Subject: Soup mug for the microwave

Hello,

We sell lunch ware through supermarkets. Our customers cook soup at home, chill or freeze it, carry it to work, heat it there and eat it from the same vessel. We'd like a lidded soup mug with a handle that does all of this. It must be cheap, and we expect to sell 300,000 a year.

It should take 600 ml of soup with at least 15 mm left below the brim. Closed, it has to fit our lunch bag, which is 160 x 140 mm inside and 140 mm high. Empty, it should weigh no more than 100 g, lid included. If it falls over in the bag with cold soup inside, it must not leak.

It goes from a freezer at -20 °C to boiling soup at 100 °C, though not in one step. It's heated with the lid on in ovens of up to 1,000 W. Steam must get out, splashes must stay in, and the lid mustn't be sucked fast as the soup cools.

The handle needs a gap of at least 20 mm to the hot wall over a height of 40 mm, enough for two fingers. It must carry 25 N, which is a full mug picked up with a jerk. Nothing on the lid should need more than 20 N from a finger or thumb, to open or to close.

Everything must suit food contact and the dishwasher, and places where soup can collect must come apart for cleaning. People should be able to tell from above whether the mug is full.

Which materials, processes and suppliers you use is up to you.

Kind regards

---

**What the soup and the bag leave open**

The bag sets the proportions. With a 90 mm mouth and 3.5° of draft, 600 ml plus 15 mm of free height needs about 131 mm of depth; floor and lid bring that to some 142 mm, over the limit of 140. With a 120 mm mouth, handle and lid fastenings grow to about 163 x 143 mm when the lid is turned the worst way. I choose a mouth of 102 mm and a height of 113 mm. The mug then holds 785 ml to the brim, and 600 ml leaves 23 mm free. Freezing adds about 9%, or 54 ml, which lifts the surface by 7 mm.

Metal is awkward in a microwave oven. Glass is too heavy: 395 cm² of wall and base, 3 mm thick, weighs about 295 g. Polypropylene (PP) withstands boiling soup, is cheap and makes hinges that can be moulded in. At 1.5 mm the mug's wall keeps the product at 90 g: about 98 cm³ of PP at 0.9 g/cm³, plus 2 g of seal. A 2 mm wall would add 18 g and miss the target.

**Sealing a rim that changes size**

The cheapest lid is a plug pressed into the mouth. But PP grows by about 0.00012 per kelvin, so 30 K between mug and lid changes a 102 mm fit by 0.37 mm. That is as much as such a fit can offer.

I seal on top of the lip instead, where diameter hardly matters. A silicone ring sits in a channel under the lid's rim, and the lip presses up to 0.9 mm into it. The ring is hollow, 3.5 mm thick with a 0.6 mm wall. A solid cord squeezed by a quarter would take roughly 1 N/mm, or over 300 N round its 327 mm. The hollow one needs an estimated 56 N in all.

The channel is 3.1 mm wide, so it grips the ring, yet the ring pulls out for washing. Its inner wall reaches 6.9 mm into the mouth and centres the lid, with 0.3 mm of play a side at its lower end. The channel's roof is 2 mm thick against 1.4 mm for the lid's wall, because the rim must not bow up between the fastenings.

**Four clips, and a handle between them**

Two clips would be simpler, but a beam under an even load sags with the fourth power of its span. With four clips the squeeze already falls from 0.9 mm at a clip to an estimated 0.5 mm between them. Twice the span would open the seal.

Separate clips would mean 1.2 million more pieces a year, so I mould them with the lid on living hinges 0.3 mm thick. Each clip is 30.5 mm wide and 27 mm long, and folds down through 80°.

Below the lip the mug has a flange, 112 mm across, whose edge turns down. A shelf on the clip bears under that edge, and a hook 1.3 mm high snaps up behind it into a groove 1.9 mm deep. The shelf is drawn 0.6 mm higher than the edge allows, so lug, hinge and tongue stay sprung when latched. I estimate a pull of 14 N per clip. A ramp ahead of the hook draws the lid down as the clip closes. The tip stands almost 9 mm off the mug's wall, so a finger can get behind it.

The clips hang lower than the top of the handle, so the handle must sit between two of them. The lid can turn more than 20° either way from the middle before a clip meets it.

**A handle that keeps fingers off the wall**

The handle is a closed strap, 17 mm wide and 3.5 mm thick, moulded with the mug. I size it for 25 N under its top. If the upper root took all of that, the moment would be 25 N x 20.2 mm = 505 N·mm. On a section of 17 x 3.35 mm (the mean after draft) that gives 16 MPa, against a yield of about 28 MPa when cold. A strap 2.5 mm thick would reach about 32 MPa. The upper root is blended into the wall with a 1.2 mm radius.

The gap to the wall is 28 mm near the top and narrows downward. Over the upper 40 mm that fingers use, it is never under 22 mm. The strap's top rises to a peak, from which a flat for the thumb falls outward, and there are shallow ripples inside the grip.

**Letting steam out of one hole**

At 1,000 W, water boils off at 0.44 g/s, or about 0.74 l/s of steam. Through a 6 mm hole that is 26 m/s and some 0.6 kPa, which lifts the lid with 0.0006 N/mm² x 8,170 mm² = 5 N. A 3 mm hole would need sixteen times the pressure and lift with over 70 N, more than the clips pull.

A flap with a hollow plug closes the hole. The plug is 6.06 mm across, so it seals at 1% of strain, and two small nibs snap out below the hole's edge. The leaf overhangs a finger well by 5.5 mm, so a fingertip can lift it. Left open, the hole also lets air back in as the soup cools.

I considered moulding the flap with the lid. Laid out flat, its 27 mm leaf would cover the lid's own panel, with no room for steel between them. So it is a separate piece, pressed by a stud into a socket that is closed toward the food. It pulls out for washing.

**Tools for 300,000 a year**

All three plastic pieces are injection moulded.

- **Mug:** the gate is in the middle of the base, so the melt runs evenly up the wall. The base rises inside a low foot ring to a dimple, where the sprue is cut off at least 2.3 mm above the table. Two side cores meet in the handle's middle plane, and a third works above them. The flange's turned-down edge is left off for about 23 mm over the handle, which would block the steel of the groove.
- **Lid:** clarified PP random copolymer, so that the contents show through. It is moulded with its clips spread and gated beside the vent recess. Two side cores under each clip form its hook.
- **Flap:** the same PP, moulded with its leaf raised by 27°, so that the hinge tends to hold the vent open. It is gated at the fixed end, so that the melt crosses the hinge squarely.

The only bought part is the ring: food-grade silicone, 45 Shore A, 100.5 mm inside.

**Putting it together**

Flex all five hinges while the mouldings are warm. Press the ring into its channel. Support the lid from below and press the flap's stud home. Set the lid on the mug with the handle between two clips, fold the clips in opposite pairs, and shut the vent.

**Check against the brief**

- **600 ml with 15 mm free:** met, 23 mm.
- **Bag, 160 x 140 x 140 mm:** met. Closed it is 122 mm high, and at most about 145 x 125 mm with the lid turned as far as it goes.
- **100 g:** met, 90 g.
- **No leak when tipped:** to be tested. The soup pushes with under 10 N against 56 N of clip pull, but the squeeze is least between clips.
- **-20 to 100 °C:** to be tested. This PP turns brittle in the cold, so frozen clips and hinges need trials. If they crack, lid and flap need a tougher grade. Near 100 °C it softens and the seal can keep in splashes at most, which trials must show.
- **Steam at 1,000 W, splashes, and no suction:** missed if the vent is left shut, since steam then has no safe way out and air no way back in. With the vent open, to be tested, also for splashes through the hole; about 0.6 kPa by calculation.
- **Finger gap:** met, at least 22 mm over 40 mm.
- **Handle, 25 N:** to be tested. The strap sees at most about 16 MPa, which it bears when cold, but the 1.5 mm wall round its root needs a trial, above all with hot soup. Near 100 °C PP yields at only about 10 MPa, so there the strap needs its lower root too. With both roots free to turn, I estimate that the upper one carries about 13 N of the 25 N; 13 N x 20.2 mm = 263 N·mm then gives about 8 MPa. That is close to yield, so the trial with hot soup must cover the strap too.
- **Finger force, 20 N:** to be tested. Estimates are 8 to 16 N to open a clip, up to 13 N to close one and 8 N to open the vent. The force to shut the vent has still to be worked out, and so have all of these at -20 °C, where PP is stiffer.
- **Food contact and dishwasher:** to be tested on the chosen grades. Ring and flap come out.
- **Seeing the contents:** to be tested on samples, since the lid is frosted.
- **Low cost:** not costed. Eight side cores make the lid's tool expensive. Tool and piece prices have to be worked out for 300,000 a year, and I need a target price from you.

Two weak spots remain. The vent is no relief valve, so the user must open it before heating. If that is forgotten, steam can force the lid and scald someone, so before release the lid must get a relief valve that opens by itself. The model does not have this valve yet. Its opening pressure has to be worked out first. It must stay shut against the 1 kPa or so of soup in a mug on its side, and open well below 6.9 kPa (56 N / 8,170 mm²), where steam overcomes the pull of cold clips. Hot clips pull less, and trials must show how much less. Once open, the valve must pass the full 0.74 l/s of steam. It must also let air in when the soup cools with the vent shut. And the solid handle may leave a sink mark inside the mug, where it meets the thinner wall. If the first mouldings show one, the handle's roots must be cored out and their strength worked out again.

design.py (build123d, millimetres) builds the pieces and their assembly, and ends with product, the parts list, where each made piece names the folder of its shop programs. Its other words: bodies: what moves as one, the first standing still; joins: how the copies of a body hold; joints: a tree, each at 0 in the pose drawn; after: joints that move first; holds_by: the pair that keeps a setting, or hand, or load; loose: taken away before the rest moves; flexible: thin and springy; stops: copies that meet at the end of a range; order: each copy with the way it comes from, and how far; show: about six seconds of the product at work; limbs: a latch, tab or flap that bends as part of its piece; carries: the load of its use; yearly: how many are made in a year; spec: the ratings, loads, sizes and flows of such a product; turn: leaves its place by turning.

FILE: design.py
"""Microwave soup mug for 600 ml, with a four-clip lid and a steam vent: three mouldings in polypropylene and a silicone ring."""
from math import asin, cos, degrees, radians, tan

from build123d import *


# Mug: z from the table, handle toward +x
HEIGHT = 113
MOUTH_R = 51
MUG_WALL = 1.5
MUG_DRAFT = 3.5
LIP_R = 53
FLANGE_R = 56
FLANGE_TOP = HEIGHT - 4.2
FLANGE_Z = HEIGHT - 7.5  # its lower edge
FLANGE_LAND, GROOVE_DEPTH, EDGE_R = 0.8, 1.9, 0.35  # the flange turns down to a round edge, behind which the catches hook
NOTCH_W = 22  # that edge is left off so wide over the handle
STEP_Z, STEP = 19, 0.6
HEEL_R = 3
FOOT_R, FOOT_W, FOOT_H = 39, 2.5, 0.8
BASE_RISE, GATE_DIMPLE_D, GATE_DIMPLE_H = 1.5, 5, 1.5  # inside the foot the base rises to a dimple, in which the sprue is cut off
SEAM = [(42, 11), (38, FLANGE_Z - 6)]  # the line along which the handle's side cores end
SEAM_W, SEAM_H = 0.4, 0.15

HANDLE_W, HANDLE_T, HANDLE_DRAFT = 17, 3.5, 1
HANDLE_ROOT, HANDLE_BLEND = 39, 1.2  # the strap starts inside the wall, and its upper root is blended into it
HANDLE_TOP, HANDLE_BOTTOM = 93, 13
THUMB = (71.5, 98)  # the peak, from which the thumb flat falls
GRIP_TOP, GRIP_END, GRIP_R = (82, 91), (56, 21), 86
RIPPLES, RIPPLE_R, RIPPLE_DEPTH, RIPPLE_ANGLE = 5, 11, 1.1, 6.5  # inside the grip

# Lid: z from the plane of its hinges, the flap's fixed end toward +y
LID_WALL = 1.4
LID_R = 55.3
RIM_Z, SKIRT_Z = 3, -3
ROOF_Z = 1  # the channel's roof is thicker than the wall, and stiffens the rim between the clips
RING_R, CORD_D, CORD_WALL = 52, 3.5, 0.6  # the sealing ring, of hollow cord
CHANNEL_W, SQUEEZE = 3.1, 0.9  # the channel's walls grip the ring, and at the clips the lip presses so far into it
SPIGOT_R, SPIGOT_Z = 49.3, -8.5  # the channel's inner wall
SPIGOT_PLAY = 0.3  # it centres the lid in the mouth
DOME_R, DOME_Z, SHOULDER_R = 49.5, 6.7, 5
PANEL_R, PANEL_Z = 36.5, 7.4
SCALLOP_R, SCALLOP_AT = 13, 45
OVAL_A, OVAL_B, FLOOR_Z = 14, 26.5, 5.7
WELL_Y, WELL_R, WELL_Z = -6.5, 40, 0  # the finger well: its curved wall and its floor
WELL_A, WELL_B = 8, 20.5
VENT_D, VENT_FLARE, VENT_LAND = 6, 0.4, 0.5  # above a straight land the steam hole widens, and leads the plug in
STUD_D, STUD_Y = 4, 20
SOCKET_L, SOCKET_WALL = 4, 0.9  # a socket that is closed toward the food takes the flap's stud

WEB_T, WEB_R = 0.3, 0.5  # all five living hinges, and the radii at their shoulders
WEB_L = 2  # a clip's hinge, from shoulder to shoulder
CLIPS, HINGE_R, CLIP_FOLD = 4, 59, 80  # all spread alike, as they leave the mould, and fold so far to latch
CLIP_BACK = 90  # bent up so far, a clip's root meets its lug
CLIP_W, CLIP_L, CLIP_T = 30.5, 27, 1.5
CLIP_STRAIGHT = 4  # the sides run parallel so far
CLIP_BOW = [(WEB_L / 2, -WEB_T / 2), (5, -0.4), (10, -1.7), (15, -4.2), (20, -6), (CLIP_L + 0.5, -3.8)]  # its underside
CATCH_W, CATCH_T, CATCH_BLEND, SHELF_SLOPE = 23, 1.4, 0.5, 12  # a shelf that bears under the flange's edge
HOOK_H, HOOK_SLOPE = 1.3, 75  # its hook rises behind that edge
NOSE_H, NOSE_T, NOSE_PLAY = 0.1, 0.8, 0.2  # a ramp from the nose to the hook draws the lid down; the nose stops at the wall
PRELOAD = 0.6  # lug, web and tongue spring so far when latched, and each clip pulls with about 14 N
FIELD_FROM, FIELD_L, FIELD_W, FIELD_H = 4.5, 8, 24, 0.15  # the low field on which the catch stands

# Vent flap: origin in the middle of its hinge
FLAP_T, FLAP_PLAY, FLAP_WEB_W, FLAP_WEB_L = 1.5, 0.3, 20, 2.6
FLAP_Y, FLAP_OPEN = 15, 27
FLAP_BACK = 157  # so far from shut, the leaf lies back on the panel
FLAP_Z = FLOOR_Z + FLAP_T - WEB_T / 2
LEAF_L, LEAF_END_R = 27, 21
PLUG_L, PLUG_WALL, PLUG_TAPER = 2.5, 0.5, 0.2  # the plug is a thin tube that tapers at its end
PLUG_BITE = 0.03  # it seals in the land of the steam hole by so much a side
NIB_H, NIB_AT, NIB_ARC = 0.2, LID_WALL + 0.5, 20  # two nibs on it snap out under the hole's edge, and hold the leaf shut
DIMPLE_D = 2.6  # the stud's hollow is a cone
STUD_L, STUD_BITE = 3.6, 0.05  # the stud is so much a side too thick for its socket, and pulls out for washing
BEAD_H, BEAD_AT, BEAD_L = 0.1, 2.5, 1  # its bead lies in a groove of the socket

LID_SHIFT, LID_RISE, LID_TILT, LID_TURN = 33.5, 117.6, 18.5, -30
SEAT_Z = HEIGHT - ROOF_Z + CORD_D - SQUEEZE
LIFT = 25

HANGS = (Align.CENTER, Align.CENTER, Align.MAX)


def bore(z):
    """The mug's inside radius at a height."""
    return MOUTH_R - (HEIGHT - z) * tan(radians(MUG_DRAFT))


def corners(outline, *points):
    """The vertices of an outline that lie nearest to the given points."""
    return [outline.vertices().sort_by_distance(p)[0] for p in points]


def cup(grow):
    """The room in the mug, grown by so much at its side and bottom."""
    floor = FOOT_H + MUG_WALL - grow
    step = STEP_Z + (MUG_WALL - grow) / 2
    base = [(0, floor + BASE_RISE + GATE_DIMPLE_H), (GATE_DIMPLE_D / 2, floor + BASE_RISE), (FOOT_R - FOOT_W, floor)]
    heel = (bore(floor) - STEP + grow, floor)
    ledge = [(bore(step - 1) - STEP + grow, step - 1), (bore(step) + grow, step)]
    with BuildPart() as room:
        with BuildSketch(Plane.XZ) as section:
            Polygon(*base, heel, *ledge, (MOUTH_R + grow, HEIGHT), (0, HEIGHT), align=None)
            fillet(corners(section, heel), HEEL_R - MUG_WALL + grow)
            fillet(corners(section, *ledge), 0.8)
        revolve(axis=Axis.Z)
    return room.part


def handle():
    """A strap, drafted both ways from its middle plane."""
    with BuildSketch() as outline:
        with BuildLine():
            Polyline(GRIP_END, (HANDLE_ROOT, HANDLE_BOTTOM), (HANDLE_ROOT, HANDLE_TOP), THUMB, GRIP_TOP)
            grip = RadiusArc(GRIP_TOP, GRIP_END, GRIP_R)
        make_face()
        fillet(corners(outline, GRIP_END), 15)
    with BuildSketch() as opening:
        offset(outline.sketch, -HANDLE_T, kind=Kind.INTERSECTION)
        fillet(corners(opening, THUMB, GRIP_TOP), 4)
        with Locations(grip.arc_center):
            with PolarLocations(GRIP_R - HANDLE_T + RIPPLE_DEPTH - RIPPLE_R, RIPPLES, -RIPPLE_ANGLE, -RIPPLES * RIPPLE_ANGLE):
                Circle(RIPPLE_R)
        fillet(opening.vertices(Select.LAST), 3)
    with BuildPart() as strap:
        with BuildSketch(Plane.XZ) as side:
            add(outline.sketch)
            fillet(corners(side, THUMB, GRIP_TOP), 4)
            add(opening.sketch, mode=Mode.SUBTRACT)
            split(bisect_by=Plane.YZ.offset(HANDLE_ROOT + HANDLE_T + 1))
        extrude(amount=HANDLE_W / 2, both=True, taper=HANDLE_DRAFT)
        fillet(strap.faces().filter_by(Plane.XZ).edges(), 0.6)
    return strap.part


def flange_notch(length):
    """The gap in the flange's edge over the handle, running out so far along +x."""
    start, bottom = MOUTH_R - 3, SEAM[1][1]
    with BuildPart() as gap:
        with BuildSketch(Plane.XY.offset(bottom)):
            with Locations((start + length / 2, 0)):
                Trapezoid(NOTCH_W + 2 * length * tan(radians(3)), length, 87, rotation=90)
        extrude(amount=FLANGE_Z + GROOVE_DEPTH - bottom)
    return gap.part


def seam():
    """A fine raised line on the wall, at each side of the handle."""
    with BuildPart() as line:
        add(cup(MUG_WALL + SEAM_H))
        with BuildSketch(Plane.XZ):
            Polygon(*SEAM[::-1], *[(x + SEAM_W, z) for x, z in SEAM], align=None)
        extrude(amount=FLANGE_R, both=True, mode=Mode.INTERSECT)
    return line.part


def make_mug():
    shoulder, neck = (FLANGE_R - 0.1, FLANGE_TOP - 0.2), (LIP_R + 0.1, FLANGE_TOP)
    edge = [(FLANGE_R - FLANGE_LAND, FLANGE_Z), (FLANGE_R, FLANGE_Z)]
    roof = (FLANGE_R - FLANGE_LAND - GROOVE_DEPTH / tan(radians(HOOK_SLOPE)), FLANGE_Z + GROOVE_DEPTH)
    with BuildPart() as mug:
        # Lip and flange
        with BuildSketch(Plane.XZ) as rim:
            Polygon((0, roof[1]), roof, *edge, shoulder, neck, (LIP_R, HEIGHT), (0, HEIGHT), align=None)
            fillet(corners(rim, shoulder), 1.2)
            fillet(corners(rim, neck, roof), 0.4)
            fillet(corners(rim, *edge), EDGE_R)
        revolve(axis=Axis.Z)
        add(flange_notch(10), mode=Mode.SUBTRACT)
        add(cup(MUG_WALL))
        # Foot ring
        with BuildSketch(Plane.XZ):
            with Locations((FOOT_R, FOOT_H / 2)):
                Trapezoid(FOOT_W, FOOT_H, 55, rotation=180)
        revolve(axis=Axis.Z)
        add(handle())
        root = mug.edges(Select.LAST).filter_by_position(Axis.Z, HANDLE_TOP - HANDLE_T, THUMB[1]).filter_by_position(Axis.X, 0, LIP_R)
        fillet(root, HANDLE_BLEND)
        add(seam())
        add(cup(0), mode=Mode.SUBTRACT)
        fillet(mug.edges().group_by(Axis.Z)[-1], 0.6)
    return mug.part


def panel(inset):
    """The raised field on the dome, scalloped between the clips."""
    with BuildPart() as field:
        with BuildSketch(Plane.XY.offset(DOME_Z - inset)) as outline:
            Circle(PANEL_R - inset)
            with PolarLocations(SCALLOP_AT, CLIPS, 45):
                Circle(SCALLOP_R + inset, mode=Mode.SUBTRACT)
            fillet(outline.vertices(), 1)
        extrude(amount=PANEL_Z - DOME_Z)
        fillet(field.edges().group_by(Axis.Z)[-1], 0.5)
    return field.part


def recess(grow):
    """The oval recess and its finger well, grown by so much at their sides and floors."""
    with BuildPart() as hollow:
        with BuildSketch(Plane.XY.offset(WELL_Z - grow)):
            Ellipse(WELL_A + grow / 2, WELL_B + grow / 2)
        with BuildSketch(Plane.XY.offset(FLOOR_Z - grow)):
            Ellipse(OVAL_A - 0.5 + grow / 2, OVAL_B - 0.5 + grow / 2)
        loft()
        with Locations((0, WELL_Y - WELL_R, FLOOR_Z)):
            Cone(WELL_R + grow - 1, WELL_R + grow, PANEL_Z - WELL_Z, align=HANGS, mode=Mode.INTERSECT)
        fillet(hollow.edges().group_by(Axis.Z)[0], 0.6)
        with BuildSketch(Plane.XY.offset(FLOOR_Z - grow)):
            Ellipse(OVAL_A + grow, OVAL_B + grow)
        extrude(amount=PANEL_Z - FLOOR_Z)
    return hollow.part


def lug():
    """Carries a straight hinge on the round rim, toward +x, and half of its web."""
    end = HINGE_R - WEB_L / 2
    root, top = (end, WEB_T / 2), (LID_R + 0.5, RIM_Z)
    with BuildPart() as block:
        with BuildSketch(Plane.XZ) as side:
            Polygon((MOUTH_R, -WEB_T / 2), (HINGE_R, -WEB_T / 2), (HINGE_R, WEB_T / 2), root, (end, 0.8), top, (MOUTH_R, RIM_Z), align=None)
            fillet(corners(side, top), 4)
            fillet(corners(side, root), WEB_R)
        extrude(amount=CLIP_W / 2, both=True)
        Cylinder(LID_R - 0.5, 2 * ROOF_Z + 1, mode=Mode.SUBTRACT)
    return block.part


def bow(low, high):
    """A strip along a clip's underside, between two heights above it."""
    with BuildSketch() as strip:
        with BuildLine():
            under = Spline([(s, z + low) for s, z in CLIP_BOW])
            over = Spline([(s, z + high) for s, z in CLIP_BOW])
            Line(under @ 0, over @ 0)
            Line(under @ 1, over @ 1)
        make_face()
    return strip.sketch


def catch_section():
    """The catch as it lies latched round the flange's edge: root, notch, crest and nose on top, and back along its underside."""
    out, up = Vector(1, 0).rotate(Axis.Z, -SHELF_SLOPE), Vector(-1, 0).rotate(Axis.Z, -HOOK_SLOPE)
    under = out.rotate(Axis.Z, -90) * CATCH_T
    notch = Vector(FLANGE_R - FLANGE_LAND, FLANGE_Z - SEAT_Z + PRELOAD)
    nose = Vector(bore(FLANGE_Z) + MUG_WALL + NOSE_PLAY, notch.Y + NOSE_H)
    root = notch + out * 6.5
    return root, notch, notch + up * HOOK_H / up.Y, nose, nose - Vector(0, NOSE_T), notch + under, root + under


def catch():
    """The hook under a clip. It is drawn latched, and then swung out with the clip."""
    points = catch_section()
    span = 2 * degrees(asin(CATCH_W / 2 / HINGE_R))
    with BuildPart() as hook:
        with BuildSketch(Plane.XZ.rotated((0, 0, -span / 2))) as section:
            Polygon(*points, align=None)
            fillet(corners(section, *points[1:-1]), EDGE_R)
        revolve(axis=Axis.Z, revolution_arc=span)
    return Rot(0, -CLIP_FOLD, 0) * Pos(-HINGE_R, 0, 0) * hook.part


def clip():
    """One clip with half of its web, spread along +x from the middle of the hinge."""
    with BuildPart() as tongue:
        # The catch ends inside the tongue, and is blended into its field
        add(catch())
        with BuildSketch(Plane.XZ.offset(CLIP_W / 2)):
            add(bow(CLIP_T / 3, 10))
        extrude(amount=-CLIP_W, mode=Mode.SUBTRACT)
        with BuildSketch(Plane.XZ.offset(FIELD_W / 2)):
            add(bow(-FIELD_H, CLIP_T / 2))
            with Locations((FIELD_FROM, 0)):
                Rectangle(FIELD_L, CLIP_L, align=(Align.MIN, Align.CENTER), mode=Mode.INTERSECT)
        extrude(amount=-FIELD_W)
        fillet(tongue.edges(Select.LAST).filter_by(lambda e: CATCH_W - 1 < e.length < FIELD_W - 0.1), CATCH_BLEND)
        with BuildSketch(Plane.XZ.offset(CLIP_W / 2 + 1)) as side:
            add(bow(0, CLIP_T))
            Rectangle(WEB_L / 2, WEB_T, align=(Align.MIN, Align.CENTER))
            fillet(corners(side, (WEB_L / 2, WEB_T / 2)), WEB_R)
        extrude(amount=-CLIP_W - 2)
        # Outline: parallel sides, then half an ellipse
        with BuildSketch(Plane.XY.offset(-CLIP_L / 2)):
            with BuildLine():
                Polyline((CLIP_STRAIGHT, CLIP_W / 2), (-WEB_L, CLIP_W / 2), (-WEB_L, -CLIP_W / 2), (CLIP_STRAIGHT, -CLIP_W / 2))
                EllipticalCenterArc((CLIP_STRAIGHT, 0), CLIP_L - CLIP_STRAIGHT, CLIP_W / 2, start_angle=-90, arc_size=180)
            make_face()
        extrude(amount=CLIP_L, mode=Mode.INTERSECT)
        face = tongue.faces().filter_by(lambda f: f.normal_at().Z > 0.5).sort_by(SortBy.AREA)[-1]
        fillet(face.edges().sort_by(Axis.X)[1:], 0.5)
    return tongue.part


def beaded(r, length):
    """The flap's stud, or the room in its socket: a pin with a round bead and a chamfered end, hanging from the origin."""
    with BuildPart() as pin:
        with BuildSketch(Plane.XZ):
            with BuildLine():
                bead = ThreePointArc((r, BEAD_L / 2 - BEAD_AT), (r + BEAD_H, -BEAD_AT), (r, -BEAD_L / 2 - BEAD_AT))
                Polyline(bead @ 1, (r, 0.4 - length), (r - 0.3, -length), (0, -length), (0, 0), (r, 0), bead @ 0)
            make_face()
        revolve(axis=Axis.Z)
    return pin.part


def make_lid():
    shoulder, inside = (DOME_R - 2, DOME_Z), (DOME_R - 2.8, DOME_Z - LID_WALL)
    channel = [(RING_R + CHANNEL_W / 2, ROOF_Z), (RING_R - CHANNEL_W / 2, ROOF_Z)]
    ledge = (SPIGOT_R - 0.2, ROOF_Z)
    with BuildPart() as lid:
        # Dome, rim, skirt, channel and spigot
        with BuildSketch(Plane.XZ) as section:
            Polygon((0, DOME_Z), shoulder, (DOME_R, RIM_Z), (LID_R - 0.1, RIM_Z), (LID_R, -WEB_T / 2), (LID_R - 0.1, SKIRT_Z),
                    (LID_R - 0.1 - LID_WALL, SKIRT_Z), *channel, (bore(SEAT_Z + SPIGOT_Z) - SPIGOT_PLAY, SPIGOT_Z), (SPIGOT_R, SPIGOT_Z),
                    ledge, inside, (0, DOME_Z - LID_WALL), align=None)
            fillet(corners(section, shoulder), SHOULDER_R)
            fillet(corners(section, inside), SHOULDER_R - LID_WALL)
            fillet(corners(section, (LID_R, RIM_Z)), 1.8)
            fillet(corners(section, (DOME_R, RIM_Z), *channel), 0.6)
            fillet(corners(section, ledge), 2)
        revolve(axis=Axis.Z)
        # Panel and recess, each with an even wall
        add(panel(0))
        add(panel(LID_WALL), mode=Mode.SUBTRACT)
        add(recess(LID_WALL))
        add(recess(0), mode=Mode.SUBTRACT)
        fillet(lid.edges(Select.LAST).group_by(Axis.Z)[-1], 0.4)
        # Clips
        with PolarLocations(0, CLIPS):
            add(lug())
        add([place * clip() for place in PolarLocations(HINGE_R, CLIPS)])
        # Steam hole, and the socket of the flap
        with Locations((0, 0, FLOOR_Z)):
            Cylinder(VENT_D / 2, LID_WALL, align=HANGS, mode=Mode.SUBTRACT)
            Cone(VENT_D / 2, VENT_D / 2 + VENT_FLARE, LID_WALL - VENT_LAND, align=HANGS, mode=Mode.SUBTRACT)
        with Locations((0, STUD_Y, FLOOR_Z)):
            Cone(STUD_D / 2 + SOCKET_WALL, STUD_D / 2 + SOCKET_WALL + 0.1, SOCKET_L + SOCKET_WALL, align=HANGS)
            add(beaded(STUD_D / 2, SOCKET_L), mode=Mode.SUBTRACT)
    return lid.part


def make_ring():
    with BuildPart() as ring:
        Torus(RING_R, CORD_D / 2)
        Torus(RING_R, CORD_D / 2 - CORD_WALL, mode=Mode.SUBTRACT)
    return ring.part


def plug():
    """The hollow plug with a nib at each side, hanging from the origin."""
    r, end = VENT_D / 2 + PLUG_BITE, VENT_D / 2 - PLUG_TAPER
    with BuildPart() as tube:
        with BuildSketch(Plane.XZ):
            Polygon((r, 0), (r - PLUG_WALL, 0), (r - PLUG_WALL, -PLUG_L), (end, -PLUG_L), (r, VENT_LAND / 2 - LID_WALL), align=None)
        revolve(axis=Axis.Z)
        for side in (0, 180):
            with BuildSketch(Plane.XZ.rotated((0, 0, side - NIB_ARC / 2))):
                Polygon((VENT_D / 2, -LID_WALL), (end, -LID_WALL), (end, -PLUG_L), (VENT_D / 2 + NIB_H, -NIB_AT), align=None)
            revolve(axis=Axis.Z, revolution_arc=NIB_ARC)
    return tube.part


def make_flap():
    seat = FLOOR_Z - FLAP_Z
    leaf = Plane.XY.rotated((-FLAP_OPEN, 0, 0))
    with BuildPart() as flap:
        # Fixed end; its edge leans along the pull of the mould
        with BuildSketch(Plane.XY.offset(WEB_T / 2)):
            with Locations((0, -FLAP_Y)):
                Ellipse(OVAL_A - FLAP_PLAY, OVAL_B - FLAP_PLAY)
            split(bisect_by=Plane.XZ.offset(-FLAP_WEB_L / 2), keep=Keep.BOTTOM)
        extrude(amount=FLAP_T / cos(radians(FLAP_OPEN)), dir=-leaf.z_dir)
        # Leaf, raised as it is moulded
        with BuildSketch(leaf.offset(WEB_T / 2)):
            with Locations((0, -FLAP_Y)):
                Ellipse(OVAL_A - FLAP_PLAY, OVAL_B - FLAP_PLAY)
            with Locations((0, LEAF_END_R - LEAF_L)):
                Circle(LEAF_END_R, mode=Mode.INTERSECT)
            split(bisect_by=Plane.XZ.offset(FLAP_WEB_L / 2))
        extrude(amount=-FLAP_T)
        # Web, blended into both on its underside
        with BuildSketch(Plane.YZ):
            with BuildLine():
                FilletPolyline((FLAP_WEB_L, 0), (0, 0), Vector(-FLAP_WEB_L, 0).rotate(Axis.Z, -FLAP_OPEN), radius=1)
            trace(line_width=WEB_T)
        extrude(amount=FLAP_WEB_W / 2, both=True)
        across = flap.edges().filter_by(Axis.X).filter_by(lambda e: abs(e.length - FLAP_WEB_W) < 0.01)
        shoulders = [plane.from_local_coords((0, side * FLAP_WEB_L / 2, -WEB_T)) for plane, side in ((Plane.XY, 1), (leaf, -1))]
        fillet([across.sort_by_distance(p)[0] for p in shoulders], WEB_R)
        # Stud and plug
        with Locations((0, STUD_Y - FLAP_Y, seat)):
            add(beaded(STUD_D / 2 + STUD_BITE, STUD_L))
        with Locations((0, STUD_Y - FLAP_Y, seat + FLAP_T)):
            Cone(0.4, DIMPLE_D / 2, FLAP_T, align=HANGS, mode=Mode.SUBTRACT)
        add(leaf.location * Pos(0, -FLAP_Y, seat) * plug())
    return flap.part


lid_place = Pos(-LID_SHIFT, 0, LID_RISE) * Rot(0, -LID_TILT, 0) * Rot(0, 0, LID_TURN)
flap_place = lid_place * Pos(0, FLAP_Y, FLAP_Z)

if __name__ == "__main__":
    assembly = Compound(children=[
        Rot(0, 0, 180) * make_mug(),  # Mug-1
        lid_place * make_lid(),  # Lid-1
        flap_place * make_flap(),  # Vent flap-1
        lid_place * Pos(0, 0, ROOF_Z - CORD_D / 2) * make_ring(),  # Sealing ring-1
    ])

swing = 2 * tan(radians(LID_TILT / 2))
pivot = [-LID_SHIFT / 2 + (SEAT_Z - LID_RISE) / swing, 0, (SEAT_Z + LID_RISE) / 2 - LID_SHIFT / swing]
seated = {"lid.turn": LID_TILT}
clips = dict(zip(("right clip", "back clip", "left clip", "front clip"), PolarLocations(HINGE_R, CLIPS)))
latched = {**seated, "lid.slide": 0, **dict.fromkeys(clips, CLIP_FOLD)}
finger_well = Vector(0, -OVAL_B / 2, SEAT_Z + FLOOR_Z / 2).rotate(Axis.Z, LID_TURN)
vent_range = [FLAP_OPEN - FLAP_BACK, FLAP_OPEN]


def clip_limb(name, place):
    """A clip folds on its web, and its hook snaps behind the edge of the flange."""
    box = (place * Pos(WEB_T + CLIP_L / 2, 0) * Box(CLIP_L, CLIP_W + 2, CLIP_L)).bounding_box()
    hinge = lid_place * place
    return {"name": name, "of": "Lid-1", "box": [box.min, box.max], "at": hinge.position, "axis": hinge.y_axis.direction,
            "range": [-CLIP_BACK, CLIP_FOLD], "after": seated, "holds_by": [name, "Mug-1"]}


product = {
    "name": "Microwave soup mug with a clip lid",
    "yearly": 300000,

    "pieces": {
        "Mug": {"folder": "mug", "material": "PP", "finish": "#fa141e plastic"},
        # Both are clarified PP random copolymer, and are meant to spring only at webs, clips and plug
        "Lid": {"folder": "lid", "material": "PP", "finish": "frosted clear", "flexible": True},
        "Vent flap": {"folder": "vent_flap", "material": "PP", "finish": "frosted clear", "flexible": True},
        "Sealing ring": {"bought": f"hollow O-ring {2 * RING_R - CORD_D} x {CORD_D}, wall {CORD_WALL}, food-grade silicone 45 Shore A",
                         "material": "silicone", "finish": "#f6f2f4 plastic", "grams": 2},
    },
    "bodies": {"mug": ["Mug-1"], "lid": ["Lid-1", "Vent flap-1", "Sealing ring-1"]},
    "joins": [["Vent flap-1", "Lid-1", "press"], ["Sealing ring-1", "Lid-1", "press"]],

    # Unlatched, the lid only lies on the mug
    "joints": [{"name": "lid", "type": "turn-slide", "on": "mug", "moves": "lid", "at": pivot, "axis": [0, 0, 1], "about": [0, 1, 0],
                "range": {"slide": [0, LIFT], "turn": [0, LID_TILT]}, "after": {"lid.slide": LIFT}, "loose": True}],
    # Each web bends along its whole length, not about one line. Flange and lid hold clips and leaf only when these are shut;
    # open, they stand on their webs and creep back toward the angle at which they were moulded
    "limbs": [*[clip_limb(name, place) for name, place in clips.items()],
              {"name": "vent", "of": "Vent flap-1", "box": [[-OVAL_A, -LEAF_L, -FLAP_T], [OVAL_A, WEB_R - FLAP_WEB_L / 2, LEAF_L]],
               "at": flap_place.position, "axis": flap_place.x_axis.direction, "range": vent_range, "holds_by": ["vent", "Lid-1"]}],
    "stops": [*[{"joint": name, "at": CLIP_FOLD, "between": [name, "Mug-1"]} for name in clips],
              *[{"joint": "vent", "at": end, "between": ["vent", "Lid-1"]} for end in vent_range]],
    "order": [{"put": ["Mug-1"]},
              {"group": "lid", "steps": [{"put": ["Lid-1"]},
                                         {"put": ["Sealing ring-1"], "from": -lid_place.z_axis.direction, "travel": 15},
                                         {"put": ["Vent flap-1"], "from": lid_place.z_axis.direction, "travel": 15}]},
              {"put": ["@lid"], "from": [0, 0, 1], "travel": 40}],
    "carries": [{"on": ["Mug-1"], "newtons": 7}],
    "spec": {"grams": 90, "celsius": [-20, 100],
             "loads": [{"on": "Mug-1", "newtons": 25, "way": [0, 0, 1], "at": [-THUMB[0], 0, THUMB[1] - HANDLE_T]}],
             "flows": [{"of": "steam", "bar": 0.006, "in": [0, 0, HEIGHT - 15], "out": finger_well,
                        "open": latched, "shut": {**latched, "vent": FLAP_OPEN}, "bore": 5}]},
    "show": [{"move": {"lid.slide": LIFT}, "seconds": 0.6},
             {"move": seated, "seconds": 0.9},
             {"move": {"lid.slide": 0}, "seconds": 0.8},
             {"move": {"right clip": CLIP_FOLD, "left clip": CLIP_FOLD}, "seconds": 0.9},
             {"move": {"front clip": CLIP_FOLD, "back clip": CLIP_FOLD}, "seconds": 0.9},
             {"move": {"vent": FLAP_OPEN}, "seconds": 0.8},
             {"move": {"vent": -45}, "seconds": 1.2}],
}
